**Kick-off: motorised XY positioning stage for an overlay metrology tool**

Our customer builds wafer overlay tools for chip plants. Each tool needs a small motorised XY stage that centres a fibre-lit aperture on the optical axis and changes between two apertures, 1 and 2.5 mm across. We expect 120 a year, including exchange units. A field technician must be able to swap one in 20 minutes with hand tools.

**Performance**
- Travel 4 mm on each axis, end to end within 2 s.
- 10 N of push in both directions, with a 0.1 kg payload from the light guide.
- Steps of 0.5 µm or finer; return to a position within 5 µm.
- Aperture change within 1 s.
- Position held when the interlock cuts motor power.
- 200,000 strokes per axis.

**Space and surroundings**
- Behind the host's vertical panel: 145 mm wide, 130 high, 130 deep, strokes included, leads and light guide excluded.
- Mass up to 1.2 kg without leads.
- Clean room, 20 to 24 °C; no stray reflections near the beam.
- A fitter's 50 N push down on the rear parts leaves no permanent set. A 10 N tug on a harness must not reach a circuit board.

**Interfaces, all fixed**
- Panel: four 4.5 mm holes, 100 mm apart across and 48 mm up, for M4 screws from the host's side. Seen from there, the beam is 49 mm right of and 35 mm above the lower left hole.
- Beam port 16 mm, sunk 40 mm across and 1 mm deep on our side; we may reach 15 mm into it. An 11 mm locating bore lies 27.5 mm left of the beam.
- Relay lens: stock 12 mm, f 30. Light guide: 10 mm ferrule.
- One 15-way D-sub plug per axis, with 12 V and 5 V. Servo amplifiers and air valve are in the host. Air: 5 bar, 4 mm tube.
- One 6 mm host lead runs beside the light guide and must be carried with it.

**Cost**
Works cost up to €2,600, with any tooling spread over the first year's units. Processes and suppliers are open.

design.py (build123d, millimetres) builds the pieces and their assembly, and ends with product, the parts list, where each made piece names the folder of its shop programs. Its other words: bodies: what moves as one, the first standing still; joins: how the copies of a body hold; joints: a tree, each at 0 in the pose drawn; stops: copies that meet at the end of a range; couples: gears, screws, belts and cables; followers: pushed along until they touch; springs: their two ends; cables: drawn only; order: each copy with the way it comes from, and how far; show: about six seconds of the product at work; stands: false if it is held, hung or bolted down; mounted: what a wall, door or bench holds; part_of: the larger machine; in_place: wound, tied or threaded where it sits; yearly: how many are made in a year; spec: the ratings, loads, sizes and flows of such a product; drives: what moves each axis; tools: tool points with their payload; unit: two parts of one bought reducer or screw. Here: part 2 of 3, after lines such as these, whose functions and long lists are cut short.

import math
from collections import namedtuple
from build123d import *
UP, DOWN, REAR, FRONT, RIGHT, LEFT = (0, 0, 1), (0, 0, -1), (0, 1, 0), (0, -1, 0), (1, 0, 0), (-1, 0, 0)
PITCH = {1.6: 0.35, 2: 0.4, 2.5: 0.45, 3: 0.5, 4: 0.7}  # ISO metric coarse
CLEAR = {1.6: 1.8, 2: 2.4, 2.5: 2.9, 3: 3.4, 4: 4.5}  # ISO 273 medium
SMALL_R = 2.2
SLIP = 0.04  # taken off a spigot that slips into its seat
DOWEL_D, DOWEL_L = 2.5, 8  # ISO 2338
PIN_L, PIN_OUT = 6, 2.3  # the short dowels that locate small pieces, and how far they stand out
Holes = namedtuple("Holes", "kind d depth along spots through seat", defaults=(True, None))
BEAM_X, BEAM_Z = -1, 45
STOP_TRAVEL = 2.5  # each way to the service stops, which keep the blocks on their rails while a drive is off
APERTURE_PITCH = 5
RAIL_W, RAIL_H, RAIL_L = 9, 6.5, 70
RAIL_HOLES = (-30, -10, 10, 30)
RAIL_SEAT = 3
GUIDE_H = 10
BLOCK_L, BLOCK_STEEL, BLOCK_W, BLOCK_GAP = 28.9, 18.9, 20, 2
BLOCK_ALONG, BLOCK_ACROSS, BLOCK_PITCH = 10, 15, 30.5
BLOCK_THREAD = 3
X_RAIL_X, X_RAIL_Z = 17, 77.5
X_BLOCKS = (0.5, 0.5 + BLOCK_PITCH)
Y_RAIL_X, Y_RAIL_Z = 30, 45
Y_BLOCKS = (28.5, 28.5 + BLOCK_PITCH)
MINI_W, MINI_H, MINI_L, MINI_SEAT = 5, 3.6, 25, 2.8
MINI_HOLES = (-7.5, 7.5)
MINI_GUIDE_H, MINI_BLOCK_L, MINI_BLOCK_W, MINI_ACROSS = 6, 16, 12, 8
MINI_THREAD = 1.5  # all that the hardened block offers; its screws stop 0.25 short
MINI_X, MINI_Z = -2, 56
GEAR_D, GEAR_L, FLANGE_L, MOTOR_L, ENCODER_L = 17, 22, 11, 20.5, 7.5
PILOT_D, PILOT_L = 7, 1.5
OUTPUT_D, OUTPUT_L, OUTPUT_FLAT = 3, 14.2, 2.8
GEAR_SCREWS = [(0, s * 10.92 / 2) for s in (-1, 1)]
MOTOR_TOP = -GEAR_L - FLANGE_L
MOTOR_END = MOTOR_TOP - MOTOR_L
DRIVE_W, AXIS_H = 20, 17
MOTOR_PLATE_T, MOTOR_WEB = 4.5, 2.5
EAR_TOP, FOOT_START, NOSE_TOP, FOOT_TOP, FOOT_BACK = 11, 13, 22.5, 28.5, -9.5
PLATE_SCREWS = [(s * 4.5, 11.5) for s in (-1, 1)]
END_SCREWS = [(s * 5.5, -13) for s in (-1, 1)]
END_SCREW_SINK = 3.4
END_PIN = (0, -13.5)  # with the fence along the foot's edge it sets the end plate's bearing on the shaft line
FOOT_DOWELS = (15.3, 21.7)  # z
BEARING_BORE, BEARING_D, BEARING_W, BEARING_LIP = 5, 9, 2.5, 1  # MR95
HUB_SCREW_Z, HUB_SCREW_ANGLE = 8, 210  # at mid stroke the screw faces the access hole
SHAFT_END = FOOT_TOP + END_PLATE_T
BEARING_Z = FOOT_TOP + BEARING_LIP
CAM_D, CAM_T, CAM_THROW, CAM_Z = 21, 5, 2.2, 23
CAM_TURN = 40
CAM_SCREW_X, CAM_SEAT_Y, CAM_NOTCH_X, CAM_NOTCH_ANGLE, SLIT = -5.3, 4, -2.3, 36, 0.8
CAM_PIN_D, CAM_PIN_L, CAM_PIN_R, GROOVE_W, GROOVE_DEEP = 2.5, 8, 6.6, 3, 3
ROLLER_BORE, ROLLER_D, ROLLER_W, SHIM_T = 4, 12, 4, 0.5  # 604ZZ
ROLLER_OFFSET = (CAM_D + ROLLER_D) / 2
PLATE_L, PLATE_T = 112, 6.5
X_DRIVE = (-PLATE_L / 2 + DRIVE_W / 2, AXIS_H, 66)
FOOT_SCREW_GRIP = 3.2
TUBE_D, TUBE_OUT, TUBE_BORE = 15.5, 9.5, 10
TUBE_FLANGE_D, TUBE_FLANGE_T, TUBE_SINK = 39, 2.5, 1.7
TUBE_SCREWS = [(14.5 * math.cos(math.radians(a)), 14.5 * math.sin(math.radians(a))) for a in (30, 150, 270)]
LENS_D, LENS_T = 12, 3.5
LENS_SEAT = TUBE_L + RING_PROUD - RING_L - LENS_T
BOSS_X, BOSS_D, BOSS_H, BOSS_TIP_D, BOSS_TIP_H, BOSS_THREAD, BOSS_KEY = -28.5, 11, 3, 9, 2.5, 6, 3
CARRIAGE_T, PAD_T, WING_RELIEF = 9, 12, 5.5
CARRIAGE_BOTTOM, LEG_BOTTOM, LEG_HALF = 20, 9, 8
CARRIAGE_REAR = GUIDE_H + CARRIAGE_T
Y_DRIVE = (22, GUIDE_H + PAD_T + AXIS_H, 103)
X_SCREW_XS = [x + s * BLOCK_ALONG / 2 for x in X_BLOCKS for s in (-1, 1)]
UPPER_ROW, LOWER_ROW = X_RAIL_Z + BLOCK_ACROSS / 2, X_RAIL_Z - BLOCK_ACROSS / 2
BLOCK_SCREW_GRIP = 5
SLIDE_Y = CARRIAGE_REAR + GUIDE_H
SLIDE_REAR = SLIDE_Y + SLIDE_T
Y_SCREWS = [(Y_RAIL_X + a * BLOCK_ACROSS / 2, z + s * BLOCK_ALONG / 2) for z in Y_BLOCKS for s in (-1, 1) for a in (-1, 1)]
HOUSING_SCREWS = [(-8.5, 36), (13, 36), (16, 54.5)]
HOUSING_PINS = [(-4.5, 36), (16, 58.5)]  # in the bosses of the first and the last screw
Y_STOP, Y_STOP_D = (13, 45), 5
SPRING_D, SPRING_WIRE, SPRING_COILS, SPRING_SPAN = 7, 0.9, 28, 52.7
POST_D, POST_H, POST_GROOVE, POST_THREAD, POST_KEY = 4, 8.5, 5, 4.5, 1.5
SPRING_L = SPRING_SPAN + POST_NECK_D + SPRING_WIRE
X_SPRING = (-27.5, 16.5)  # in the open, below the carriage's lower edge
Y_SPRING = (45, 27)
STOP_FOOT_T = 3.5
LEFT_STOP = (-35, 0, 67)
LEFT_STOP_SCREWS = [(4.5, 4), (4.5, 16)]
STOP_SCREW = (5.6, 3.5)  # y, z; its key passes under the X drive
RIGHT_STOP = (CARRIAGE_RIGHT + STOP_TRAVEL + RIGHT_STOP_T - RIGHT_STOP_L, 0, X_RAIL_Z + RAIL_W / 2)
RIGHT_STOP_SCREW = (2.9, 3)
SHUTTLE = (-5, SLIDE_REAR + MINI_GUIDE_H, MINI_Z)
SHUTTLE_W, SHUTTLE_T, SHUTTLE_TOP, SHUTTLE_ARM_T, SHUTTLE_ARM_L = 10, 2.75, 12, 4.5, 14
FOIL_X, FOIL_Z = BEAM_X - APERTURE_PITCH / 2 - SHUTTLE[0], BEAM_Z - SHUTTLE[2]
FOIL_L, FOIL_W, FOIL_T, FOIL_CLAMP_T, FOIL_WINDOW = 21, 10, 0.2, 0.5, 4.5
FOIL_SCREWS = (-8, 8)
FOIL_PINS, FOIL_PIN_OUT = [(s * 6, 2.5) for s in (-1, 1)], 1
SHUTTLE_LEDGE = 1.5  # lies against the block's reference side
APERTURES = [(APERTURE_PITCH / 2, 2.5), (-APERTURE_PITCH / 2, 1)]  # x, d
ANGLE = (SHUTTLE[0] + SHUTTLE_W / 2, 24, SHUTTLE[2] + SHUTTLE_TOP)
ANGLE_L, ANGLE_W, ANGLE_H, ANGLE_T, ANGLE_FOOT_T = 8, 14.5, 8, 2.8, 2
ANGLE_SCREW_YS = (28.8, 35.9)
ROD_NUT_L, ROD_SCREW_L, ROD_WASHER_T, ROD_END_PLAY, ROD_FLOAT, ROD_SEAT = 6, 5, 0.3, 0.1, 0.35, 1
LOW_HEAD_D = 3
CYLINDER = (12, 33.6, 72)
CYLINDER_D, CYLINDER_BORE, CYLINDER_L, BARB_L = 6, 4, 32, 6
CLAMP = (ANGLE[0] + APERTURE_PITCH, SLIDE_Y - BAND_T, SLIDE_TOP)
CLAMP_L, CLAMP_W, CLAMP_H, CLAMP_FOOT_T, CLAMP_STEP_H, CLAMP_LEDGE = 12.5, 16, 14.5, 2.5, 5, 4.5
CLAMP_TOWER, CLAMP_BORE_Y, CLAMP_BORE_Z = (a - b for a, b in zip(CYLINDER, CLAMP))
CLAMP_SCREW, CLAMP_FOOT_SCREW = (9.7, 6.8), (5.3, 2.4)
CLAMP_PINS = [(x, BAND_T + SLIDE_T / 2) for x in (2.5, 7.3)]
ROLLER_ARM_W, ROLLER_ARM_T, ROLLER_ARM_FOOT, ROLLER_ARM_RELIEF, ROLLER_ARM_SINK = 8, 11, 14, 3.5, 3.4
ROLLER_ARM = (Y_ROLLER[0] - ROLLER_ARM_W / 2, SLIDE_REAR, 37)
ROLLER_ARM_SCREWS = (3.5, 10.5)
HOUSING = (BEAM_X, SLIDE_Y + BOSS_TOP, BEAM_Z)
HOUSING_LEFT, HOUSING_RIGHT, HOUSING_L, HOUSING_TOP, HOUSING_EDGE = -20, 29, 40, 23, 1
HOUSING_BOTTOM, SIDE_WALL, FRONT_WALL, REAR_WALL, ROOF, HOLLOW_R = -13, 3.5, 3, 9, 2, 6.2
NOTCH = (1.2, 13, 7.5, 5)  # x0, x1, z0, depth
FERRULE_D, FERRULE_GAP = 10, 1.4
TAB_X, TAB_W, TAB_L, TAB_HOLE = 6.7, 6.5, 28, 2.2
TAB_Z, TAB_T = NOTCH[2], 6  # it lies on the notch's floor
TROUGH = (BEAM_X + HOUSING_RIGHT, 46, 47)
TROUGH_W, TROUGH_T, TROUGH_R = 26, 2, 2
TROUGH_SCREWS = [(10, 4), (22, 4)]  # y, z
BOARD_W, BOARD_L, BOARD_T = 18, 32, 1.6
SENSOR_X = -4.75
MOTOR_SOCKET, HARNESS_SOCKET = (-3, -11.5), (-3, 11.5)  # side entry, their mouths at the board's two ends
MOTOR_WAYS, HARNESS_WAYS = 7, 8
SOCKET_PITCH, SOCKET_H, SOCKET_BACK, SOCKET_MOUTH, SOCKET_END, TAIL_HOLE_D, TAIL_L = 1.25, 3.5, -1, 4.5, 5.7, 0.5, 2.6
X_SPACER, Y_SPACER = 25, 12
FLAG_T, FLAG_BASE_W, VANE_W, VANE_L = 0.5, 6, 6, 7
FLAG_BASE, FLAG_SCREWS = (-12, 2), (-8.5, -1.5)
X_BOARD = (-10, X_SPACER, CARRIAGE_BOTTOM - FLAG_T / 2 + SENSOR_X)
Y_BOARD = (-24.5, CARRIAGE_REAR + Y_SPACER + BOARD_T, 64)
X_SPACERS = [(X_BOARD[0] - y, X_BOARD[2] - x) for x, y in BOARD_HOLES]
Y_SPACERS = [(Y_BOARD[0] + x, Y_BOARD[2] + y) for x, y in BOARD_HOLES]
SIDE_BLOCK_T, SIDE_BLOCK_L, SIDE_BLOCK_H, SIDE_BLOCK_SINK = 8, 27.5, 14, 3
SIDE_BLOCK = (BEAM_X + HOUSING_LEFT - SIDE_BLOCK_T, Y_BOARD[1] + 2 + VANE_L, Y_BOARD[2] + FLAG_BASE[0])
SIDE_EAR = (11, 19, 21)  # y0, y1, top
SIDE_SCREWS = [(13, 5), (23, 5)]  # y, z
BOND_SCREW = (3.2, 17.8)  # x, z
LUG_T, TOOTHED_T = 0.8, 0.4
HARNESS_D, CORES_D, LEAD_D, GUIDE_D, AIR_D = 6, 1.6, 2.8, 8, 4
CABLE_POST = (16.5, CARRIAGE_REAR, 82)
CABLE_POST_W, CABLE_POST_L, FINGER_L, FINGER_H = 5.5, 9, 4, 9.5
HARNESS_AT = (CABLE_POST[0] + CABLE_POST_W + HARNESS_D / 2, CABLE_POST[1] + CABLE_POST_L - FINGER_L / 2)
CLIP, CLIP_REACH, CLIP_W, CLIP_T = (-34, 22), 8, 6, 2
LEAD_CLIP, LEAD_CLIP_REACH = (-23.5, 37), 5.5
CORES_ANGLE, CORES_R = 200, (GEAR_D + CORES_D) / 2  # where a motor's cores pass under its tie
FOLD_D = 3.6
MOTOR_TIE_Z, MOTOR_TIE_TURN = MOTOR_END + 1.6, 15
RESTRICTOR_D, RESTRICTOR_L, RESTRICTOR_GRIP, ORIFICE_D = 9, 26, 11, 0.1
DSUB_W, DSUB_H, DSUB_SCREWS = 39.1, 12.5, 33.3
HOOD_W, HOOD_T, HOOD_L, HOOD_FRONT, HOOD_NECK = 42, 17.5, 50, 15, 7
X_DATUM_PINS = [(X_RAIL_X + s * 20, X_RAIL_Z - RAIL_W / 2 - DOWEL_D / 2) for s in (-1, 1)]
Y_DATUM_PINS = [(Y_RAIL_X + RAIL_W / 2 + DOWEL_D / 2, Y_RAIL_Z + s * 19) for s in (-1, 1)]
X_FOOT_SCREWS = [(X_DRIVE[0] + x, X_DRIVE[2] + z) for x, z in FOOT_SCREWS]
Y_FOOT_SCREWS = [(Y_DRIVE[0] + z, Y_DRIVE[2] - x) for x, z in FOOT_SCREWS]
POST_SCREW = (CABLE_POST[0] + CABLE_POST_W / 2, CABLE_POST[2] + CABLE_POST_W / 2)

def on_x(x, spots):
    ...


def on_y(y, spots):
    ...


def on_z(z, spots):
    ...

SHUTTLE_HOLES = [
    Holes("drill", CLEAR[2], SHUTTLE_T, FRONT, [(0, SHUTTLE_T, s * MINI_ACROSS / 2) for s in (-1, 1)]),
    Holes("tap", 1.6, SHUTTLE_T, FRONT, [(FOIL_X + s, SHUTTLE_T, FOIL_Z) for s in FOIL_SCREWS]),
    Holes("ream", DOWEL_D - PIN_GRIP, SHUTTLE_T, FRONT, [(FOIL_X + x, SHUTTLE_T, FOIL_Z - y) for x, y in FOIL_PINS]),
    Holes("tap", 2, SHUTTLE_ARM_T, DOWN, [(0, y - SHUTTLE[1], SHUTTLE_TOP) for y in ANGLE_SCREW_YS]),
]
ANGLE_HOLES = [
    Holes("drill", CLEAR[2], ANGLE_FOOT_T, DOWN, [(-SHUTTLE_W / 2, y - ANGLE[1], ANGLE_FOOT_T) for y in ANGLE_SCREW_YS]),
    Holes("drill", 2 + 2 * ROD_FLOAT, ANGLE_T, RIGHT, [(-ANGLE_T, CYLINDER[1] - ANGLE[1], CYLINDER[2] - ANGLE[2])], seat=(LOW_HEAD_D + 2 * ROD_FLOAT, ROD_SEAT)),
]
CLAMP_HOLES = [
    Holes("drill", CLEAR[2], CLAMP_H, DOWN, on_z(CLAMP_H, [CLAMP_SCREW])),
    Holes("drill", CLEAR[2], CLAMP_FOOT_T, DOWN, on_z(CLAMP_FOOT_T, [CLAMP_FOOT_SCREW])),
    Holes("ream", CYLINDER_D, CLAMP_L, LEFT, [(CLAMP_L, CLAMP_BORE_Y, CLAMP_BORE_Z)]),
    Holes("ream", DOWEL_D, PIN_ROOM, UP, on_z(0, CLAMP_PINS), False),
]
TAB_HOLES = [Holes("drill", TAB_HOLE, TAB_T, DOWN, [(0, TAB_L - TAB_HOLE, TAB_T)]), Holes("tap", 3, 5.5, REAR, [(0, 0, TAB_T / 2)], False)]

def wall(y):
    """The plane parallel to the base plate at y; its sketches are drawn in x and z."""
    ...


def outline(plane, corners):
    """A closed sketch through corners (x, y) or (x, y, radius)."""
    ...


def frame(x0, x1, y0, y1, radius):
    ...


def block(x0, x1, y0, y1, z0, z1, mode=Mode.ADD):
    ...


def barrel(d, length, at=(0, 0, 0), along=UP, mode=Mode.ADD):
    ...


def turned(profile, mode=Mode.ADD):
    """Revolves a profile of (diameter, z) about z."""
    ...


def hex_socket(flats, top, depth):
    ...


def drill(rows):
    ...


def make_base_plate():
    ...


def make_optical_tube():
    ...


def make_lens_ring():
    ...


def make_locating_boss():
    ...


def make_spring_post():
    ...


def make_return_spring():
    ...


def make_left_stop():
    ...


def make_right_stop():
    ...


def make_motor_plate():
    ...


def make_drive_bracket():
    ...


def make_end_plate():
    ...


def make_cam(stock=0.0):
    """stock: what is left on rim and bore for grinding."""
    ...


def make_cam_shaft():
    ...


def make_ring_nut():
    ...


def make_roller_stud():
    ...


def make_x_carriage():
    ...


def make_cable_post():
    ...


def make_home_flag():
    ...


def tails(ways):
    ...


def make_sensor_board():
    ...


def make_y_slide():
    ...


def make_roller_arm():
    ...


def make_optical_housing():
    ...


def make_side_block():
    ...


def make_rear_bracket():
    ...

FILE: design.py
def make_rear_tab():
    with BuildPart() as part:
        block(-TAB_W / 2, TAB_W / 2, 0, TAB_L, 0, TAB_T)
        drill(TAB_HOLES)
    return part.part


# Aperture selector

def make_shuttle():
    half, low, high = SHUTTLE_W / 2, FOIL_Z - FOIL_W / 2, FOIL_Z + FOIL_W / 2
    left, right = FOIL_X - FOIL_L / 2, FOIL_X + FOIL_L / 2
    with BuildPart() as part:
        extrude(outline(wall(0), [(left, low, 1), (right, low, 1), (right, high, 1), (half, high, SMALL_R), (half, SHUTTLE_TOP), (-half, SHUTTLE_TOP), (-half, high, SMALL_R), (left, high, 1)]), SHUTTLE_T, REAR)
        block(-half, half, -SHUTTLE_ARM_L, 0, SHUTTLE_TOP - SHUTTLE_ARM_T, SHUTTLE_TOP)
        block(-half, half, -SHUTTLE_LEDGE, 0, MINI_BLOCK_W / 2, SHUTTLE_TOP)
        with BuildSketch(wall(0)):
            with Locations((FOIL_X, FOIL_Z)):
                SlotCenterToCenter(APERTURE_PITCH, FOIL_WINDOW)
        extrude(amount=-SHUTTLE_T, mode=Mode.SUBTRACT)
        drill(SHUTTLE_HOLES)
    return part.part


def make_aperture_foil():
    with BuildPart() as part:
        with BuildSketch():
            RectangleRounded(FOIL_L, FOIL_W, 1)
            for x, d in APERTURES + [(s, CLEAR[1.6]) for s in FOIL_SCREWS]:
                with Locations((x, 0)):
                    Circle(d / 2, mode=Mode.SUBTRACT)
            with Locations(FOIL_PINS):
                Circle((DOWEL_D + SLIP) / 2, mode=Mode.SUBTRACT)
        extrude(amount=FOIL_T)
    return part.part


def make_foil_clamp():
    with BuildPart() as part:
        with BuildSketch():
            RectangleRounded(FOIL_L, FOIL_W, 1)
            SlotCenterToCenter(APERTURE_PITCH, FOIL_WINDOW, mode=Mode.SUBTRACT)
            with Locations([(s, 0) for s in FOIL_SCREWS]):
                Circle(CLEAR[1.6] / 2, mode=Mode.SUBTRACT)
            with Locations(FOIL_PINS):
                Circle(DOWEL_D / 2 + 0.1, mode=Mode.SUBTRACT)
        extrude(amount=FOIL_CLAMP_T)
    return part.part


def make_push_angle():
    with BuildPart() as part:
        block(-ANGLE_L, 0, 0, ANGLE_W, 0, ANGLE_FOOT_T)
        block(-ANGLE_T, 0, 0, ANGLE_W, 0, ANGLE_H)
        drill(ANGLE_HOLES)
    return part.part


def make_cylinder_clamp():
    with BuildPart() as part:
        block(0, CLAMP_L, 0, CLAMP_W, 0, CLAMP_FOOT_T)
        block(0, CLAMP_L, CLAMP_LEDGE, CLAMP_W, 0, CLAMP_STEP_H)  # stops the shuttle at the second aperture
        block(CLAMP_TOWER, CLAMP_L, CLAMP_LEDGE, CLAMP_W, 0, CLAMP_H)
        block(CLAMP_TOWER, CLAMP_L, 0, CLAMP_BORE_Y, CLAMP_BORE_Z - SLIT / 2, CLAMP_BORE_Z + SLIT / 2, Mode.SUBTRACT)
        drill(CLAMP_HOLES)
    return part.part


# Bought parts

def shank(d, length):
    return [(0, -length), (0.76 * d, -length), (d, 0.12 * d - length)]


def make_cap_screw(d, length):
    head, key = {1.6: (3, 1.5), 2: (3.8, 1.5), 2.5: (4.5, 2), 3: (5.5, 2.5), 4: (7, 3)}[d]  # ISO 4762
    with BuildPart() as part:
        turned([*shank(d, length), (d, 0), (head, 0), (head, 0.9 * d), (head - 0.18 * d, d), (0, d)])
        hex_socket(key, d, 0.55 * d)
    return part.part


WASHER_SCREW_L, BLOCK_SCREW_L, LOW_SCREW_L = 11.5, 7.5, 6


def small_head(z):
    """The low, small head of an M3 socket screw, from z up."""
    return [(4.5, z), (4.5, z + 1.8), (4.1, z + 2), (0, z + 2)]


def make_washer_screw():
    with BuildPart() as part:  # M3 x 14 with its captive washers, which take 2.5 of its length
        turned([*shank(3, WASHER_SCREW_L), (3, 0), (4.5, 0), (4.5, 1.9), (5, 1.9), (5, 2.3), (4, 2.3), (4, 2.5), *small_head(2.5)])
        hex_socket(2, 4.5, 1.5)
    return part.part


def make_block_screw():
    with BuildPart() as part:  # M3 x 8 with its captive spring washer, which takes 0.5 of its length
        turned([*shank(3, BLOCK_SCREW_L), (3, 0), (5, 0), (5, 0.5), *small_head(0.5)])
        hex_socket(2, 2.5, 1.5)
    return part.part


def make_low_screw(length):
    with BuildPart() as part:  # JCIS 10-70 M2
        turned([*shank(2, length), (2, 0), (LOW_HEAD_D, 0), (LOW_HEAD_D, 0.6, 0.3), (0, 0.6)])
        block(-0.8, 0.8, -0.2, 0.2, 0.1, 0.6, Mode.SUBTRACT)
        block(-0.2, 0.2, -0.8, 0.8, 0.1, 0.6, Mode.SUBTRACT)
    return part.part


def make_button_screw(length):
    with BuildPart() as part:  # ISO 7380 M3
        turned([*shank(3, length), (3, 0), (5.7, 0), (5.7, 0.25), (4.7, 1.2, 2), (2.3, 1.65), (0, 1.65)])
        hex_socket(2, 1.65, 1)
    return part.part


def make_pan_screw(length):
    with BuildPart() as part:  # ISO 7045 M2
        turned([*shank(2, length), (2, 0), (4, 0), (4, 1.6, 0.85), (0, 1.6)])
        block(-1, 1, -0.25, 0.25, 0.7, 1.6, Mode.SUBTRACT)
        block(-0.25, 0.25, -1, 1, 0.7, 1.6, Mode.SUBTRACT)
    return part.part


def make_countersunk_screw(length):
    with BuildPart() as part:  # ISO 10642 M2
        turned([*shank(2, length), (2, -1.24), (4.48, 0), (0, 0)])
        hex_socket(1.3, 0, 0.9)
    return part.part


def make_set_screw(length):
    with BuildPart() as part:  # ISO 4026 M3
        turned([*shank(3, length), (3, 0), (0, 0)])
        hex_socket(1.5, 0, 1.2)
    return part.part


def make_dowel(d, length):
    with BuildPart() as part:  # ISO 2338
        barrel(d, length)
        chamfer(part.edges().filter_by(GeomType.CIRCLE), d / 10)
    return part.part


def make_spring_pin():
    with BuildPart() as part:  # ISO 8752, 2.8 across when free; as fitted, with its slot closed
        add(make_dowel(CAM_PIN_D, CAM_PIN_L))
        barrel(CAM_PIN_D - 1, CAM_PIN_L, mode=Mode.SUBTRACT)
    return part.part


def make_ring(bore, d, width):
    with BuildPart() as part:
        barrel(d, width)
        barrel(bore, width, mode=Mode.SUBTRACT)
    return part.part


def make_outer_ring(bore, shield, d, width):
    with BuildPart() as part:
        turned([(bore, 0.3), (shield, 0.3), (shield, 0), (d, 0, 0.15), (d, width, 0.15), (shield, width), (shield, width - 0.3), (bore, width - 0.3)])
    return part.part


def make_spacer(length):
    with BuildPart() as part:
        with BuildSketch():
            RegularPolygon(2, 6, major_radius=False)
        extrude(amount=length)
        barrel(2, 3, along=DOWN)
        barrel(2, 5, (0, 0, length), DOWN, Mode.SUBTRACT)
    return part.part


def rail_section(width, height, play=0.0):
    half, track, deep = width / 2 + play, 0.7 * height, width / 12
    side = [(half, 0), (half, track - deep), (half - deep, track), (half, track + deep), (half, height + play)]
    return side + [(-y, z) for y, z in side[::-1]]


def make_rail(width, height, length, holes, hole_d, head_d, seat):
    with BuildPart() as part:
        extrude(outline(Plane.YZ, rail_section(width, height)), length / 2, both=True)
        drill([Holes("drill", hole_d, height, DOWN, [(x, 0, height) for x in holes], seat=(head_d, height - seat))])
    return part.part


BLOCK_SPOTS = [(a * BLOCK_ALONG / 2, b * BLOCK_ACROSS / 2) for a in (-1, 1) for b in (-1, 1)]
MINI_SPOTS = [(0, s * MINI_ACROSS / 2) for s in (-1, 1)]


def make_guide_block(length, steel, width, gap, height, rail, spots, screw, thread):
    with BuildPart() as part:
        block(-steel / 2, steel / 2, -width / 2, width / 2, gap, height)
        chamfer(part.edges().filter_by(Axis.Z), 0.5)
        block(0.8 - length / 2, length / 2 - 0.8, 0.5 - width / 2, width / 2 - 0.5, gap, height - 0.3)  # ball returns
        block(-length / 2, length / 2, 1.2 - width / 2, width / 2 - 1.2, gap, height - 0.6)  # end seals
        with Locations((0, 0, height / 2)), GridLocations((length + steel) / 2, width - 1, 2, 2):
            Box((length - steel) / 4, 0.8, 0.5, mode=Mode.SUBTRACT)  # slots of the ball retainers
        extrude(outline(Plane.YZ, rail_section(*rail, 0.03)), length, both=True, mode=Mode.SUBTRACT)
        drill([Holes("tap", screw, thread, DOWN, on_z(height, spots), False)])
    return part.part


def make_gearhead():
    with BuildPart() as part:
        turned([(OUTPUT_D + 0.04, PILOT_L), (PILOT_D - 0.4, PILOT_L), (PILOT_D - 0.01, PILOT_L - 0.2), (PILOT_D - 0.01, 0), (GEAR_D - 0.6, 0), (GEAR_D, -0.3), (GEAR_D, -GEAR_L),
                (14, -GEAR_L), (14, -5), (OUTPUT_D + 0.04, -5)])
        drill([Holes("tap", 2, 3.2, DOWN, on_z(0, GEAR_SCREWS))])
    return part.part


def make_gearhead_output():
    with BuildPart() as part:  # output shaft with the planet carriers
        turned([(0, OUTPUT_L), (OUTPUT_D - 0.4, OUTPUT_L), (OUTPUT_D - 0.01, OUTPUT_L - 0.2), (OUTPUT_D - 0.01, -5.05), (13, -5.05), (13, 0.05 - GEAR_L), (0, 0.05 - GEAR_L)])
        block(OUTPUT_FLAT - OUTPUT_D / 2, OUTPUT_D, -OUTPUT_D, OUTPUT_D, 3.2, 9.9, Mode.SUBTRACT)
    return part.part


def make_gearhead_flange():
    with BuildPart() as part:
        turned([(6, -GEAR_L), (GEAR_D, -GEAR_L), (GEAR_D, MOTOR_TOP + 0.5), (GEAR_D - 1, MOTOR_TOP), (6, MOTOR_TOP)])
    return part.part


def make_motor_stator():
    with BuildPart() as part:  # steel sleeve, with the magnet standing inside the winding
        turned([(1.54, MOTOR_TOP), (GEAR_D, MOTOR_TOP, 0.8), (GEAR_D, MOTOR_END), (14, MOTOR_END), (14, MOTOR_TOP - 2), (11, MOTOR_TOP - 2), (11, MOTOR_END + 3), (1.54, MOTOR_END + 3)])
    return part.part


def make_motor_rotor():
    with BuildPart() as part:  # coreless winding, shaft and sun pinion
        turned([(0, -GEAR_L - 0.1), (4, -GEAR_L - 0.1), (4, MOTOR_TOP + 0.05), (1.5, MOTOR_TOP + 0.05), (1.5, MOTOR_END + 2.95), (11.6, MOTOR_END + 2.95), (11.6, MOTOR_TOP - 3),
                (13.4, MOTOR_TOP - 3), (13.4, MOTOR_END + 1), (1.5, MOTOR_END + 1), (1.5, MOTOR_END - 2), (8, MOTOR_END - 2), (8, MOTOR_END - 4), (0, MOTOR_END - 4)])
    return part.part


def make_encoder():
    end = MOTOR_END - ENCODER_L
    with BuildPart() as part:
        turned([(1.54, MOTOR_END), (GEAR_D - 0.4, MOTOR_END), (GEAR_D - 0.4, end, 1.2), (0, end), (0, end + 3), (13, end + 3), (13, MOTOR_END - 1.5), (1.54, MOTOR_END - 1.5)])
        fold = Vector(GEAR_D / 2 - 0.1, 0, end - 0.8).rotate(Axis.Z, CORES_ANGLE)  # of the shrink sleeve, over the cores and their terminals
        barrel(FOLD_D, MOTOR_END - fold.Z, fold)
        fillet(part.edges().sort_by(Axis.Z)[0], 0.7)
    return part.part


def make_tie(inside, width, head):
    """A cable tie round the outline inside, with its head at +y."""
    with BuildPart() as part:
        with BuildSketch():
            add(inside)
            offset(amount=0.9)
            add(inside, mode=Mode.SUBTRACT)
        extrude(amount=width / 2, both=True)
        if head:
            top = inside.bounding_box().max.Y
            extrude(outline(Plane.XY, frame(-head / 2, head / 2, top + 0.2, top + head - 0.5, 0.8)), head / 2, both=True)
    return part.part


def make_motor_tie():
    spread = math.degrees(math.acos((GEAR_D - CORES_D) / 2 / CORES_R))
    turn = CORES_ANGLE - MOTOR_TIE_TURN
    cores = Vector(CORES_R, 0).rotate(Axis.Z, turn)
    a, b = (Vector(1, 0).rotate(Axis.Z, turn + s * spread) for s in (-1, 1))
    with BuildSketch() as inside:  # taut round the motor and its cores
        with BuildLine():
            CenterArc((0, 0), GEAR_D / 2, turn + spread, 360 - 2 * spread)
            CenterArc(cores, CORES_D / 2, turn - spread, 2 * spread)
            for side in (a, b):
                Line(side * GEAR_D / 2, cores + side * CORES_D / 2)
        make_face()
    return make_tie(inside.sketch, 3, 5)


def make_post_tie():
    radius = HARNESS_D / 2
    side = [(-radius - CABLE_POST_W, FINGER_L / 2), (-radius, FINGER_L / 2), (-radius / 3, radius), (radius, radius, radius - 0.5)]
    return make_tie(outline(Plane.XY, [(x, -y, *rest) for x, y, *rest in side] + side[::-1]), 2.5, 0)


def make_cable_clip(d, reach, screw):
    with BuildPart() as part:
        barrel(d + 2, CLIP_W, (-CLIP_W / 2, reach, d / 2 + 1), RIGHT)
        block(-CLIP_W / 2, CLIP_W / 2, -screw - 0.5, reach, 0, CLIP_T)
        barrel(d, CLIP_W, (-CLIP_W / 2, reach, d / 2 + 1), RIGHT, Mode.SUBTRACT)
        barrel(CLEAR[screw], CLIP_T, mode=Mode.SUBTRACT)
    return part.part


def make_ring_lug():
    with BuildPart() as part:
        barrel(5.5, LUG_T)
        block(-1, 1, 0, 6, 0, LUG_T)
        barrel(2.7, LUG_T, mode=Mode.SUBTRACT)
    return part.part


def make_lens():
    with BuildPart() as part:
        with BuildSketch(Plane.XZ):
            with BuildLine():
                rim = Polyline((0, LENS_T + 0.8), (0, 0), (LENS_D / 2, 0), (LENS_D / 2, LENS_T), (TUBE_BORE / 2, LENS_T))
                TangentArc(rim @ 0, rim @ 1, tangent=(1, 0))
            make_face()
        revolve(axis=Axis.Z)
    return part.part


PISTON_Z = 4


def make_cylinder_body():
    with BuildPart() as part:
        turned([(2.06, 0), (CYLINDER_D - 0.6, 0), (CYLINDER_D - 0.02, 0.3), (CYLINDER_D - 0.02, CYLINDER_L), (2.6, CYLINDER_L), (2.6, CYLINDER_L + 3), (3.2, CYLINDER_L + 3),
                (2.4, CYLINDER_L + BARB_L), (1.2, CYLINDER_L + BARB_L), (1.2, PISTON_Z + 3 + APERTURE_PITCH + 0.5), (CYLINDER_BORE, PISTON_Z + 3 + APERTURE_PITCH + 0.5),
                (CYLINDER_BORE, PISTON_Z - 0.5), (2.06, PISTON_Z - 0.5)])
    return part.part


ROD_SCREW_X = ANGLE[0] - ANGLE_T + ROD_SEAT - ROD_END_PLAY
ROD_TIP = ROD_SCREW_X + ROD_SCREW_L - CYLINDER[0]


def make_cylinder_rod():
    with BuildPart() as part:
        turned([(0, ROD_TIP), (2, ROD_TIP), (2, PISTON_Z), (CYLINDER_BORE - 0.06, PISTON_Z), (CYLINDER_BORE - 0.06, PISTON_Z + 3), (0, PISTON_Z + 3)])
    return part.part


def make_restrictor():
    with BuildPart() as part:
        barrel(RESTRICTOR_D, RESTRICTOR_L)
        chamfer(part.edges().filter_by(GeomType.CIRCLE), 1)
        for z in (0, RESTRICTOR_L - RESTRICTOR_GRIP):
            barrel(AIR_D, RESTRICTOR_GRIP, (0, 0, z), mode=Mode.SUBTRACT)
        barrel(ORIFICE_D, RESTRICTOR_L, mode=Mode.SUBTRACT)
    return part.part


def make_home_sensor():
    with BuildPart() as part:
        block(-3.2, 3.2, -2.1, 2.1, -5.4, 0)
        block(-1.5, 1.5, -2.1, 2.1, -5.4, -1.2, Mode.SUBTRACT)
    return part.part


def make_socket(ways):
    half = (SOCKET_PITCH * (ways - 1) + 3) / 2  # side-entry header with its plug in, toward +y
    with BuildPart() as part:
        block(-half, half, SOCKET_BACK, SOCKET_MOUTH, 0, SOCKET_H)
        block(0.4 - half, half - 0.4, SOCKET_MOUTH, SOCKET_END, 0.2, SOCKET_H - 0.2)
        block(-1.5, 1.5, 1.5, SOCKET_MOUTH, SOCKET_H - 0.4, SOCKET_H, Mode.SUBTRACT)  # key
        with tails(ways):
            Box(0.3, 0.3, TAIL_L, align=(Align.CENTER, Align.CENTER, Align.MAX))
    return part.part


FERRULE_NECK, FERRULE_COLLAR, SLEEVE_D, SLEEVE_L, SLEEVE_LEAN = 11.5, 3.5, 10.4, 55, 4
FERRULE_NOSE = SHUTTLE[1] + SHUTTLE_T + FERRULE_GAP - HOUSING[1] - HOUSING_L


def make_ferrule():
    end = FERRULE_NECK + FERRULE_COLLAR
    with BuildPart() as part:
        turned([(0, FERRULE_NOSE), (6, FERRULE_NOSE), (6, FERRULE_NOSE + 2), (FERRULE_D - 1, FERRULE_NOSE + 2), (FERRULE_D - 0.03, FERRULE_NOSE + 2.5), (FERRULE_D - 0.03, 0),
                (11.5, 0), (11.5, FERRULE_NECK), (15.5, FERRULE_NECK, 0.4), (15.5, end, 0.4), (0, end)])
    return part.part


def make_sleeve():
    with BuildPart() as part:
        for z, aside in ((0, 0), (SLEEVE_L / 3, 0.42 * SLEEVE_LEAN), (SLEEVE_L, SLEEVE_LEAN)):
            with BuildSketch(Plane.XY.offset(z)), Locations((aside, 0)):
                Circle(SLEEVE_D / 2)
        loft()
    return part.part


LAMP_END_L = 64


def make_lamp_ferrule():
    with BuildPart() as part:
        turned([(0, 0), (12, 0, 0.5), (12, -38, 0.5), (9, -38), (9, -LAMP_END_L, 0.5), (0, -LAMP_END_L)])
    return part.part


def make_dust_cap():
    with BuildPart() as part:
        turned([(0, 0), (9, 0), (9, 9), (14, 9), (14, -4, 1.5), (0, -4)])
    return part.part


def make_plug_hood():
    half, high = HOOD_W / 2, HOOD_T / 2
    side = [(half, 0), (half, HOOD_FRONT, 2), (13.4, HOOD_FRONT + 5, 7), (13, HOOD_L, 2.5)]
    with BuildPart() as part:
        extrude(outline(Plane.XY, side + [(-x, *rest) for x, *rest in side[::-1]]), high, both=True)
        fillet(part.edges().group_by(Axis.Z)[0] + part.edges().group_by(Axis.Z)[-1], 1)
        barrel(9.5, HOOD_NECK, (0, HOOD_L, 0), REAR)
        barrel(HARNESS_D, HOOD_NECK, (0, HOOD_L, 0), REAR, Mode.SUBTRACT)
        for s in (-1, 1):
            block(-11, 11, -2.5, 1, *sorted((s * (DSUB_H / 2 + 0.05), s * high)))  # lips over the flange
            barrel(3.1, HOOD_FRONT + 1, (s * DSUB_SCREWS / 2, 0, 0), REAR, Mode.SUBTRACT)
            barrel(5, HOOD_FRONT, (s * DSUB_SCREWS / 2, HOOD_FRONT, 0), REAR, Mode.SUBTRACT)
            block(*sorted((s * (half - 0.3), s * half)), 0, HOOD_FRONT, -0.15, 0.15, Mode.SUBTRACT)  # seam of the halves
            block(*sorted((s * (half - 2), s * half)), 6, 12, high - 3, high - 0.4, Mode.SUBTRACT)  # latch window
            block(*sorted((s * 12.7, s * half)), HOOD_FRONT, HOOD_L, -0.15, 0.15, Mode.SUBTRACT)  # the seam runs on behind the jack
    return part.part


def dee(width, height):
    lean = height * math.tan(math.radians(10))
    return [(lean - width / 2, -height / 2, 2.2), (width / 2 - lean, -height / 2, 2.2), (width / 2, height / 2, 2.2), (-width / 2, height / 2, 2.2)]


def make_plug_shell():
    with BuildPart() as part:
        extrude(outline(wall(0), frame(-DSUB_W / 2, DSUB_W / 2, -DSUB_H / 2, DSUB_H / 2, 1)), 0.8, FRONT)
        extrude(outline(wall(0), dee(26.8, 9.2)), 6.7, FRONT)
        extrude(outline(wall(0), dee(26, 8.4)), 6.7, FRONT, mode=Mode.SUBTRACT)
        with Locations([(0, -4, s * 5.9) for s in (-1, 1)]), GridLocations(4, 0, 5, 1):
            Sphere(1.5, rotation=(90, 0, 0), mode=Mode.SUBTRACT)  # grounding dimples
        for s in (-1, 1):
            barrel(3.1, 1, (s * DSUB_SCREWS / 2, 0, 0), FRONT, Mode.SUBTRACT)
    return part.part


def make_plug_pins():
    with BuildPart() as part:
        extrude(outline(wall(0), dee(26, 8.4)), 3, FRONT)
        with BuildSketch(wall(0)):
            for count, z in ((8, 1.42), (7, -1.42)):
                with Locations((0, z)), GridLocations(2.74, 0, count, 1):
                    Circle(0.5)
        extrude(amount=6.2)
    return part.part


def make_jack_screw():
    with BuildPart() as part:  # 4-40 UNC
        turned([(0, -3), (2.8, -3), (2.8, HOOD_FRONT), (4, HOOD_FRONT), (4, HOOD_L - 6), (6, HOOD_L - 5), (6, HOOD_L + 1, 0.5), (0, HOOD_L + 1)])
        block(-3, 3, -0.4, 0.4, HOOD_L, HOOD_L + 1, Mode.SUBTRACT)
        with Locations((0, 0, HOOD_L - 3)), PolarLocations(3.1, 10, 18):
            Cylinder(0.4, 9, mode=Mode.SUBTRACT)
    return part.part


# Places

def facing(at, way, x=None):
    """The location at a point, with its z along way."""
    return Location(Plane(at, x_dir=x, z_dir=way))


def point(place, x=0, y=0, z=0):
    return [round(v, 3) for v in (place * Pos(x, y, z)).position]


def heading(place, way):
    return [round(b - a, 3) for a, b in zip(point(place), point(place, *way))]


DRIVES = [Pos(X_DRIVE), Pos(Y_DRIVE) * Rot(0, 90, 0)]
ROLLERS = [drive * Pos(ROLLER_OFFSET, CAM_THROW, NOSE_TOP) for drive in DRIVES]
BOARDS = [facing(X_BOARD, REAR, DOWN), facing(Y_BOARD, FRONT, RIGHT)]
FLAGS = [facing((X_BOARD[0], GUIDE_H, CARRIAGE_BOTTOM), DOWN, LEFT), facing((SIDE_BLOCK[0] - FLAG_T, SIDE_BLOCK[1] + FLAG_BASE_W, Y_BOARD[2]), RIGHT, UP)]
POSTS = [facing((X_SPRING[0], 0, X_SPRING[1]), REAR), facing((X_SPRING[0] + SPRING_SPAN, GUIDE_H, X_SPRING[1]), FRONT),
         facing((Y_SPRING[0], CARRIAGE_REAR, Y_SPRING[1] + SPRING_SPAN), REAR), facing((Y_SPRING[0], SLIDE_Y, Y_SPRING[1]), FRONT)]
SPRING_OVER = (SPRING_L - SPRING_SPAN) / 2
SPRINGS = [facing((X_SPRING[0] - SPRING_OVER, POST_GROOVE, X_SPRING[1]), RIGHT, UP), facing((Y_SPRING[0], CARRIAGE_REAR + POST_GROOVE, Y_SPRING[1] - SPRING_OVER), UP, RIGHT)]
MOTOR_SOCKETS = [place * Pos(*MOTOR_SOCKET, BOARD_T) * Rot(0, 0, 180) for place in BOARDS]
HARNESS_SOCKETS = [place * Pos(*HARNESS_SOCKET, BOARD_T) for place in BOARDS]
MOTOR_CORES = [drive * Rot(0, 0, CORES_ANGLE) * Pos(CORES_R, 0, MOTOR_TIE_Z) for drive in DRIVES]
Y_CLIP = facing((LEAD_CLIP[0], CARRIAGE_REAR + Y_SPACER + CLIP_T, LEAD_CLIP[1]), FRONT, UP)
TUBE = facing((BEAM_X, TUBE_SINK - PLATE_T, BEAM_Z), FRONT, RIGHT)
FOIL = Pos(SHUTTLE) * facing((FOIL_X, SHUTTLE_T, FOIL_Z), REAR, RIGHT)
TAB = Pos(HOUSING) * Pos(TAB_X, HOUSING_L - NOTCH[3], TAB_Z)
FERRULE = Pos(HOUSING) * facing((0, HOUSING_L, 0), REAR, LEFT)
SLEEVE = FERRULE * Pos(0, 0, FERRULE_NECK + FERRULE_COLLAR)
LUG = Pos(SIDE_BLOCK) * facing((BOND_SCREW[0], SIDE_EAR[1] + TOOTHED_T, BOND_SCREW[1]), REAR, LEFT)
LAMP_END = Pos(-81, -78, 7) * Rot(0, 0, 22) * Rot(0, -90, 0) * Rot(0, 0, -100)
PLUGS = [Pos(-111, 91, 17) * Rot(0, 0, -2) * Rot(-5, 0, 0) * Rot(0, -19, 0), Pos(63, 160.5, 21.8) * Rot(0, 0, -53) * Rot(0, -55, 0)]
BUNDLE = facing((-102, 44.5, 15), (-0.75, 0.6, -0.28), (-0.22, 0.18, 0.975))
AIR_TAG = facing((125, 43.5, 54), (0.84, 0.3, -0.45))

RESTRICTOR = facing((137, 48.5, 46.5), (0.72, 0.38, -0.58))
AIR_END = facing((186, 100, 5), (0.35, 0.94, 0))

if __name__ == "__main__":
    m16x3, block_screw, low_screw = make_cap_screw(1.6, 3), make_block_screw(), make_low_screw(LOW_SCREW_L)
    m2x4, m2x5, m2x8, m2x20 = (make_cap_screw(2, length) for length in (4, 5, 8, 20))
    m25x5, m25x8, m25x12 = (make_cap_screw(2.5, length) for length in (5, 8, 12))
    m3x8, m3x12, m4x8 = make_cap_screw(3, 8), make_cap_screw(3, 12), make_cap_screw(4, 8)
    washer_screw, button_screw, pan_screw, flush_screw = make_washer_screw(), make_button_screw(10), make_pan_screw(5), make_countersunk_screw(6)
    hub_screw, dowel, pin = make_set_screw(4), make_dowel(DOWEL_D, DOWEL_L), make_dowel(DOWEL_D, PIN_L)
    rail = make_rail(RAIL_W, RAIL_H, RAIL_L, RAIL_HOLES, 3.5, 6, RAIL_SEAT)
    guide_block = make_guide_block(BLOCK_L, BLOCK_STEEL, BLOCK_W, BLOCK_GAP, GUIDE_H, (RAIL_W, RAIL_H), BLOCK_SPOTS, 3, BLOCK_THREAD)
    gearhead, output, flange, stator, rotor, encoder = make_gearhead(), make_gearhead_output(), make_gearhead_flange(), make_motor_stator(), make_motor_rotor(), make_encoder()
    motor_plate, bracket, end_plate, cam, cam_shaft, ring_nut = make_motor_plate(), make_drive_bracket(), make_end_plate(), make_cam(), make_cam_shaft(), make_ring_nut()
    bearing_inner, bearing_outer = make_ring(BEARING_BORE, 6.3, BEARING_W), make_outer_ring(6.36, 7.7, BEARING_D, BEARING_W)
    roller_inner, roller_outer = make_ring(ROLLER_BORE, 6.3, ROLLER_W), make_outer_ring(6.36, 9.6, ROLLER_D, ROLLER_W)
    shim, stud, post, spring = make_ring(ROLLER_BORE + 0.1, 6, SHIM_T), make_roller_stud(), make_spring_post(), make_return_spring()
    board, sensor, motor_socket, harness_socket, flag = make_sensor_board(), make_home_sensor(), make_socket(MOTOR_WAYS), make_socket(HARNESS_WAYS), make_home_flag()
    long_spacer, short_spacer, sleeve = make_spacer(X_SPACER), make_spacer(Y_SPACER), make_sleeve()
    hood, shell, pins, jack_screw = make_plug_hood(), make_plug_shell(), make_plug_pins(), make_jack_screw()
    motor_tie, spring_pin = make_motor_tie(), make_spring_pin()
    assembly = Compound(children=[
        Location() * make_base_plate(),  # Base plate-1
        TUBE * make_optical_tube(),  # Optical tube-1
        *[TUBE * Pos(x, y, TUBE_FLANGE_T) * flush_screw for x, y in TUBE_SCREWS],  # Flush screw
        TUBE * Pos(0, 0, LENS_SEAT) * make_lens(),  # Relay lens-1
        TUBE * Pos(0, 0, LENS_SEAT + LENS_T) * make_lens_ring(),  # Lens ring-1
        facing((BOSS_X, -PLATE_T, BEAM_Z), FRONT) * make_locating_boss(),  # Locating boss-1
        *[facing(at, REAR) * dowel for at in on_y(-PLATE_T, X_DATUM_PINS)],  # Dowel
        *[facing(at, REAR) * dowel for at in on_y(CARRIAGE_REAR - PLATE_T, Y_DATUM_PINS)],  # Dowel
        *[drive * facing((0, 3 - AXIS_H, z), FRONT) * dowel for drive in DRIVES for z in FOOT_DOWELS],  # Dowel
        *[drive * facing((0, CAM_PIN_R, CAM_Z + CAM_T), DOWN) * spring_pin for drive in DRIVES],  # Cam stop pin
        *[drive * facing((*END_PIN, FOOT_TOP + PIN_OUT), DOWN) * pin for drive in DRIVES],  # End plate pin
        *[Pos(CLAMP) * facing(at, DOWN) * pin for at in on_z(PIN_OUT, CLAMP_PINS)],  # Clamp pin
        *[facing(at, FRONT) * pin for at in on_y(HOUSING[1] + PIN_OUT, HOUSING_PINS)],  # Housing pin
        *[FOIL * facing(at, DOWN) * pin for at in on_z(FOIL_PIN_OUT, FOIL_PINS)],  # Foil pin
        facing((X_RAIL_X, 0, X_RAIL_Z), REAR, RIGHT) * rail,  # Guide rail-1
        facing((Y_RAIL_X, CARRIAGE_REAR, Y_RAIL_Z), REAR, UP) * rail,  # Guide rail-2
        *[facing((X_RAIL_X + s, RAIL_SEAT, X_RAIL_Z), REAR) * m3x8 for s in RAIL_HOLES],  # Rail screw
        *[facing((Y_RAIL_X, CARRIAGE_REAR + RAIL_SEAT, Y_RAIL_Z + s), REAR) * m3x8 for s in RAIL_HOLES],  # Rail screw
        *[facing((x, 0, X_RAIL_Z), REAR, RIGHT) * guide_block for x in X_BLOCKS],  # Guide block
        *[facing((Y_RAIL_X, CARRIAGE_REAR, z), REAR, UP) * guide_block for z in Y_BLOCKS],  # Guide block
        Pos(LEFT_STOP) * make_left_stop(),  # Left stop-1
        *[Pos(LEFT_STOP) * facing(at, REAR) * make_countersunk_screw(8) for at in on_y(STOP_FOOT_T, LEFT_STOP_SCREWS)],  # Left stop screw
        facing((X_BLOCKS[0] - BLOCK_L / 2 - STOP_TRAVEL - 10, STOP_SCREW[0], LEFT_STOP[2] + STOP_SCREW[1]), LEFT) * make_set_screw(10),  # Limit screw-1
        Pos(RIGHT_STOP) * make_right_stop(),  # Right stop-1
        Pos(RIGHT_STOP) * facing(*on_y(STOP_FOOT_T, [RIGHT_STOP_SCREW]), REAR) * m25x8,  # Right stop screw-1
        *[place * post for place in POSTS],  # Spring post
        *[place * spring for place in SPRINGS],  # Return spring
        *[drive * gearhead for drive in DRIVES],  # Gearhead
        *[drive * Rot(0, 0, HUB_SCREW_ANGLE) * output for drive in DRIVES],  # Gearhead output
        *[drive * flange for drive in DRIVES],  # Gearhead flange
        *[drive * stator for drive in DRIVES],  # Motor stator
        *[drive * rotor for drive in DRIVES],  # Motor rotor
        *[drive * encoder for drive in DRIVES],  # Encoder
        *[drive * Pos(0, 0, MOTOR_TIE_Z) * Rot(0, 0, MOTOR_TIE_TURN) * motor_tie for drive in DRIVES],  # Motor tie
        *[drive * motor_plate for drive in DRIVES],  # Motor plate
        *[drive * Pos(x, y, MOTOR_WEB) * m2x5 for drive in DRIVES for x, y in GEAR_SCREWS],  # Gearhead screw
        *[drive * Rot(0, 0, HUB_SCREW_ANGLE) * cam_shaft for drive in DRIVES],  # Cam shaft
        *[drive * Rot(0, 0, HUB_SCREW_ANGLE) * facing((OUTPUT_FLAT - OUTPUT_D / 2 + 4, 0, HUB_SCREW_Z), RIGHT) * hub_screw for drive in DRIVES],  # Hub screw
        *[drive * bracket for drive in DRIVES],  # Drive bracket
        *[drive * facing(at, DOWN) * button_screw for drive in DRIVES for at in on_z(0, PLATE_SCREWS)],  # Motor plate screw
        *[drive * Pos(0, 0, CAM_Z) * Rot(0, 0, CAM_TURN) * cam for drive in DRIVES],  # Cam
        *[drive * Rot(0, 0, CAM_TURN) * facing((CAM_SCREW_X, CAM_SEAT_Y, CAM_Z + CAM_T / 2), REAR) * m25x8 for drive in DRIVES],  # Cam screw
        DRIVES[0] * Pos(0, 0, FOOT_TOP) * end_plate,  # X end plate-1
        DRIVES[1] * Pos(0, 0, FOOT_TOP) * end_plate,  # Y end plate-1
        *[drive * Pos(x, y, SHAFT_END - END_SCREW_SINK) * m4x8 for drive in DRIVES for x, y in END_SCREWS],  # End plate screw
        *[drive * Pos(0, 0, BEARING_Z) * bearing_inner for drive in DRIVES],  # Shaft bearing inner
        *[drive * Pos(0, 0, BEARING_Z) * bearing_outer for drive in DRIVES],  # Shaft bearing outer
        *[drive * Pos(0, 0, BEARING_Z + BEARING_W) * Rot(0, 0, 11) * ring_nut for drive in DRIVES],  # Ring nut
        *[facing(at, FRONT) * m3x8 for at in on_y(-FOOT_SCREW_GRIP, X_FOOT_SCREWS)],  # X drive screw
        *[facing(at, FRONT) * m3x12 for at in on_y(GUIDE_H + PAD_T - FOOT_SCREW_GRIP - 4, Y_FOOT_SCREWS)],  # Y drive screw
        *[place * shim for place in ROLLERS],  # Roller shim
        *[place * Pos(0, 0, SHIM_T) * roller_inner for place in ROLLERS],  # Roller inner
        *[place * Pos(0, 0, SHIM_T) * roller_outer for place in ROLLERS],  # Roller outer
        *[place * Pos(0, 0, SHIM_T + ROLLER_W) * stud for place in ROLLERS],  # Roller stud
        Pos(0, GUIDE_H, 0) * make_x_carriage(),  # X carriage-1
        *[facing((x, CARRIAGE_REAR, UPPER_ROW), REAR) * washer_screw for x in X_SCREW_XS],  # Washer screw
        *[facing((x, GUIDE_H + BLOCK_SCREW_GRIP, LOWER_ROW), REAR) * block_screw for x in X_SCREW_XS],  # Block screw
        *[facing(at, REAR) * block_screw for at in on_y(SLIDE_REAR, Y_SCREWS)],  # Block screw
        facing((Y_STOP[0], SLIDE_REAR - 1, Y_STOP[1]), FRONT) * make_dowel(Y_STOP_D, 20),  # Stop pin-1
        Pos(CABLE_POST) * make_cable_post(),  # Cable post-1
        facing(*on_y(CARRIAGE_REAR - BLOCK_SCREW_GRIP, [POST_SCREW]), FRONT) * m2x8,  # Cable post screw-1
        Pos(*HARNESS_AT, CABLE_POST[2] + FINGER_H - 1.25) * make_post_tie(),  # Post tie-1
        facing((CLIP[0], 0, CLIP[1]), REAR, LEFT) * make_cable_clip(HARNESS_D, CLIP_REACH, 3),  # Cable clip-1
        facing((CLIP[0], CLIP_T, CLIP[1]), REAR) * m3x8,  # Clip screw-1
        Y_CLIP * make_cable_clip(LEAD_D, LEAD_CLIP_REACH, 2),  # Lead clip-1
        facing(point(Y_CLIP), REAR) * m2x5,  # Lead clip screw-1
        *[facing(at, REAR) * long_spacer for at in on_y(0, X_SPACERS)],  # Long spacer
        *[facing(at, REAR, UP) * short_spacer for at in on_y(CARRIAGE_REAR, [*Y_SPACERS, LEAD_CLIP])],  # Short spacer
        *[place * board for place in BOARDS],  # Sensor board
        *[place * Pos(SENSOR_X, 0, 0) * sensor for place in BOARDS],  # Home sensor
        *[place * motor_socket for place in MOTOR_SOCKETS],  # Motor socket
        *[place * harness_socket for place in HARNESS_SOCKETS],  # Harness socket
        *[facing(at, REAR) * m2x5 for at in on_y(X_SPACER + BOARD_T, X_SPACERS) + on_y(Y_BOARD[1], Y_SPACERS)],  # Board screw
        *[place * flag for place in FLAGS],  # Home flag
        *[FLAGS[0] * Pos(s, FLAG_BASE_W / 2, FLAG_T) * pan_screw for s in FLAG_SCREWS],  # Flag screw
        *[FLAGS[1] * facing((s, FLAG_BASE_W / 2, 0), DOWN) * pan_screw for s in FLAG_SCREWS],  # Flag screw
        Pos(0, SLIDE_Y, 0) * make_y_slide(),  # Y slide-1
        Pos(ROLLER_ARM) * make_roller_arm(),  # Roller arm-1
        *[Pos(ROLLER_ARM) * facing((0, ROLLER_ARM_T - ROLLER_ARM_SINK, z), REAR) * m25x12 for z in ROLLER_ARM_SCREWS],  # Arm screw
        facing((MINI_X, SLIDE_REAR, MINI_Z), REAR, RIGHT) * make_rail(MINI_W, MINI_H, MINI_L, MINI_HOLES, 2.4, 3.6, MINI_SEAT),  # Selector rail-1
        *[facing((MINI_X + s, SLIDE_REAR + MINI_SEAT, MINI_Z), REAR) * low_screw for s in MINI_HOLES],  # Selector rail screw
        facing((SHUTTLE[0], SLIDE_REAR, MINI_Z), REAR, RIGHT) * make_guide_block(MINI_BLOCK_L, 9.6, MINI_BLOCK_W, 1.5, MINI_GUIDE_H, (MINI_W, MINI_H), MINI_SPOTS, 2, MINI_THREAD),  # Selector block-1
        Pos(SHUTTLE) * make_shuttle(),  # Shuttle-1
        *[Pos(SHUTTLE) * facing(at, REAR) * m2x4 for at in on_y(SHUTTLE_T, MINI_SPOTS)],  # Shuttle screw
        FOIL * make_aperture_foil(),  # Aperture foil-1
        FOIL * Pos(0, 0, FOIL_T) * make_foil_clamp(),  # Foil clamp-1
        *[FOIL * Pos(s, 0, FOIL_T + FOIL_CLAMP_T) * m16x3 for s in FOIL_SCREWS],  # Foil screw
        Pos(ANGLE) * make_push_angle(),  # Push angle-1
        *[Pos(SHUTTLE[0], y, ANGLE[2] + ANGLE_FOOT_T) * Rot(0, 0, 45) * pan_screw for y in ANGLE_SCREW_YS],  # Angle screw
        Pos(CLAMP) * make_cylinder_clamp(),  # Cylinder clamp-1
        Pos(CLAMP) * Pos(*CLAMP_FOOT_SCREW, CLAMP_FOOT_T) * m2x8,  # Clamp foot screw-1
        Pos(CLAMP) * Pos(*CLAMP_SCREW, CLAMP_H) * m2x20,  # Clamp screw-1
        facing(CYLINDER, RIGHT) * make_cylinder_body(),  # Cylinder body-1
        facing(CYLINDER, RIGHT) * make_cylinder_rod(),  # Cylinder rod-1
        facing((ANGLE[0] + ROD_WASHER_T, *CYLINDER[1:]), RIGHT) * make_ring(2, 4, ROD_NUT_L),  # Rod nut-1
        facing((ANGLE[0], *CYLINDER[1:]), RIGHT) * make_ring(2.2, 5, ROD_WASHER_T),  # Rod washer-1
        facing((ROD_SCREW_X, *CYLINDER[1:]), LEFT) * make_low_screw(ROD_SCREW_L),  # Rod screw-1
        Pos(HOUSING) * make_optical_housing(),  # Optical housing-1
        *[facing(at, REAR) * m25x8 for at in on_y(HOUSING[1] + FRONT_WALL, HOUSING_SCREWS)],  # Housing screw
        Pos(SIDE_BLOCK) * make_side_block(),  # Side block-1
        *[Pos(SIDE_BLOCK) * facing(at, LEFT) * m25x8 for at in on_x(SIDE_BLOCK_SINK, SIDE_SCREWS)],  # Housing screw
        LUG * make_ring_lug(),  # Ring lug-1
        LUG * Pos(0, 0, -TOOTHED_T) * make_ring(2.7, 5.5, TOOTHED_T),  # Toothed washer-1
        LUG * Pos(0, 0, LUG_T) * m25x5,  # Bonding screw-1
        Pos(TROUGH) * make_rear_bracket(),  # Rear bracket-1
        *[Pos(TROUGH) * facing(at, RIGHT) * m25x5 for at in on_x(TROUGH_T, TROUGH_SCREWS)],  # Bracket screw
        TAB * make_rear_tab(),  # Rear tab-1
        TAB * facing((0, NOTCH[3] - REAR_WALL, TAB_T / 2), FRONT) * m3x8,  # Tab screw-1
        FERRULE * make_ferrule(),  # Light guide ferrule-1
        Pos(HOUSING) * facing((0, HOUSING_L - REAR_WALL / 2, HOUSING_BOTTOM + 0.015), DOWN) * make_set_screw(8),  # Ferrule screw-1
        *[place * sleeve for place in (SLEEVE, LAMP_END)],  # Light guide sleeve
        LAMP_END * make_lamp_ferrule(),  # Lamp ferrule-1
        LAMP_END * Pos(0, 0, -LAMP_END_L) * make_dust_cap(),  # Dust cap-1
        *[place * hood for place in PLUGS],  # Plug hood
        *[place * shell for place in PLUGS],  # Plug shell
        *[place * pins for place in PLUGS],  # Plug pins
        *[place * facing((s * DSUB_SCREWS / 2, 0, 0), REAR) * jack_screw for place in PLUGS for s in (-1, 1)],  # Plug jack
        BUNDLE * make_tie(SlotOverall(HARNESS_D + LEAD_D, HARNESS_D, rotation=90), 3.5, 5),  # Bundle tie-1
        AIR_TAG * make_tie(Circle(AIR_D / 2), 5, 0),  # Red tie-1
        RESTRICTOR * make_restrictor(),  # Air restrictor-1
        AIR_END * make_ring(AIR_D, 10, 20),  # Air coupling-1
    ])


def copies(name, *numbers):
    return [f"{name}-{n}" for n in numbers]


def each(number, *names):
    return [f"{name}-{number}" for name in names]


def put(names, way, travel=30):
    return {"put": [names] if isinstance(names, str) else names, "from": list(way), "travel": travel}


def tapped(d, spots, top, depth):
    return [{"male": False, "d": d, "pitch": PITCH[d], "from": [x, y, top], "to": [x, y, top - depth]} for x, y in spots]


def thread(male, d, start, end, pitch=None):
    return {"male": male, "d": d, "pitch": pitch or PITCH[d], "from": [0, 0, start], "to": [0, 0, end]}


def made(folder, material, finish, *threads):
    return {"folder": folder, "material": material, "finish": finish, **({"threads": list(threads)} if threads else {})}


def standard(name, finish="stainless steel"):
    return {"bought": name, "finish": finish}


def bought(name, material, finish, grams, threads=()):
    return {"bought": name, "material": material, "finish": finish, "grams": grams, **({"threads": threads} if threads else {})}


def cable(d, finish, *stations):
    """Stations are (body, point) or (body, point, direction); without a direction the cable runs from the point before toward the next."""
    spots = [Vector(*s[1]) for s in stations]
    ways = [s[2] if len(s) > 2 else (spots[k] - spots[k - 1]).normalized() + (spots[k + 1] - spots[k]).normalized() for k, s in enumerate(stations)]
    return {"d": d, "finish": finish, "through": [[s[0], list(s[1]), [round(v, 3) for v in Vector(*way).normalized()]] for s, way in zip(stations, ways)]}


def plug_in(body, socket):
    return body, point(socket, 0, SOCKET_END, SOCKET_H / 2), heading(socket, FRONT)


def under_tie(body, cores):
    """From the fold on the encoder, along the motor and through its tie."""
    return [(body, point(cores, z=z), heading(cores, UP)) for z in (MOTOR_END - MOTOR_TIE_Z, 0.7)]


def drive_steps(n, end_plate):
    drive, pair = DRIVES[n - 1], (2 * n - 1, 2 * n)
    out, back = heading(drive, UP), heading(drive, DOWN)
    return [
        {"put": each(n, "Gearhead", "Gearhead output", "Gearhead flange", "Motor stator", "Motor rotor", "Encoder")},
        put(f"Motor plate-{n}", out), put(copies("Gearhead screw", *pair), out),
        put(f"Cam shaft-{n}", out), put(f"Hub screw-{n}", heading(drive * Rot(0, 0, HUB_SCREW_ANGLE), RIGHT)),  # tightened last, through the access hole, to keep end load off the gearhead
        # Pins and bearing are pressed on the bench, so that no press force reaches the gearhead
        {"group": f"bracket {n}", "steps": [{"put": [f"Drive bracket-{n}"]}, put(f"End plate pin-{n}", out)]},
        {"group": f"cam {n}", "steps": [{"put": [f"Cam-{n}"]}, put(f"Cam stop pin-{n}", back)]},
        {"group": f"end plate {n}", "steps": [{"put": [end_plate]}, put(each(n, "Shaft bearing inner", "Shaft bearing outer"), out)]},
        put(f"@bracket {n}", out, 40), put(copies("Motor plate screw", *pair), back, 80),
        put(f"@cam {n}", out), put(f"Cam screw-{n}", heading(drive * Rot(0, 0, CAM_TURN), REAR)),
        put(f"@end plate {n}", out), put(copies("End plate screw", *pair), out), put(f"Ring nut-{n}", out),
        {"put": [f"Motor tie-{n}"], "in_place": "tied"},
    ]


def roller_steps(n):
    out = heading(DRIVES[n - 1], UP)
    return [put(f"Roller shim-{n}", out), put(each(n, "Roller inner", "Roller outer"), out), put(f"Roller stud-{n}", out, 40)]


def board_steps(n):
    place = BOARDS[n - 1]
    return [{"put": [f"Sensor board-{n}"]}, put(each(n, "Motor socket", "Harness socket"), heading(place, UP)), put(f"Home sensor-{n}", heading(place, DOWN))]


def drive_fixed(n):
    pair = (2 * n - 1, 2 * n)
    return (each(n, "Gearhead", "Gearhead flange", "Motor stator", "Encoder", "Motor tie", "Motor plate", "Drive bracket", "End plate pin", "Shaft bearing outer")
            + copies("Gearhead screw", *pair) + copies("Motor plate screw", *pair) + copies("End plate screw", *pair))


def drive_turning(n):
    return each(n, "Gearhead output", "Cam shaft", "Hub screw", "Cam", "Cam screw", "Cam stop pin", "Shaft bearing inner", "Ring nut")


ALUMINIUM, SHEET, STAINLESS, STRIP = "aluminium 6061-T6", "aluminium 5052-H32", "stainless steel 303", "stainless steel 304"
BLACK, DEEP_BLACK, GREY, BRONZE = (f"{dye} anodised" for dye in ("#2c2d31", "#18181b", "#8b8b87", "#51462f"))
SPRING_STEEL = "stainless spring steel 301"
BRIGHT, STEEL = "aluminium", "stainless steel"
GEARMOTOR = "gearmotor 16 mm: coreless DC motor 12 V 3 W, planetary gearbox 246:1, encoder 256 counts"
SHAFT_BEARING, ROLLER = "ball bearing MR95 5x9x2.5", "ball bearing 604ZZ 4x12x4"
PEN_CYLINDER = "pneumatic pen cylinder, bore 4, stroke 6, single acting with spring return, 7 bar"
LOW_SCREW = "low pan head screw M2 for precision equipment, JCIS 10-70"
LIGHT_GUIDE = "fibre light guide with ferrules, sleeves and dust cap"
PLUG = "D-sub plug DA-15 male with die-cast hood and 4-40 jacks, 5 A"
BASE, CARRIAGE, SLIDE = "base", "x carriage", "y slide"

product = {
    "name": "Dual-aperture XY module",
    "yearly": 120,
    "part_of": "wafer overlay metrology tool",
    "stands": False,
    "mounted": ["Base plate-1"],
    "pieces": {
        "Base plate": made("base_plate", ALUMINIUM, BLACK),
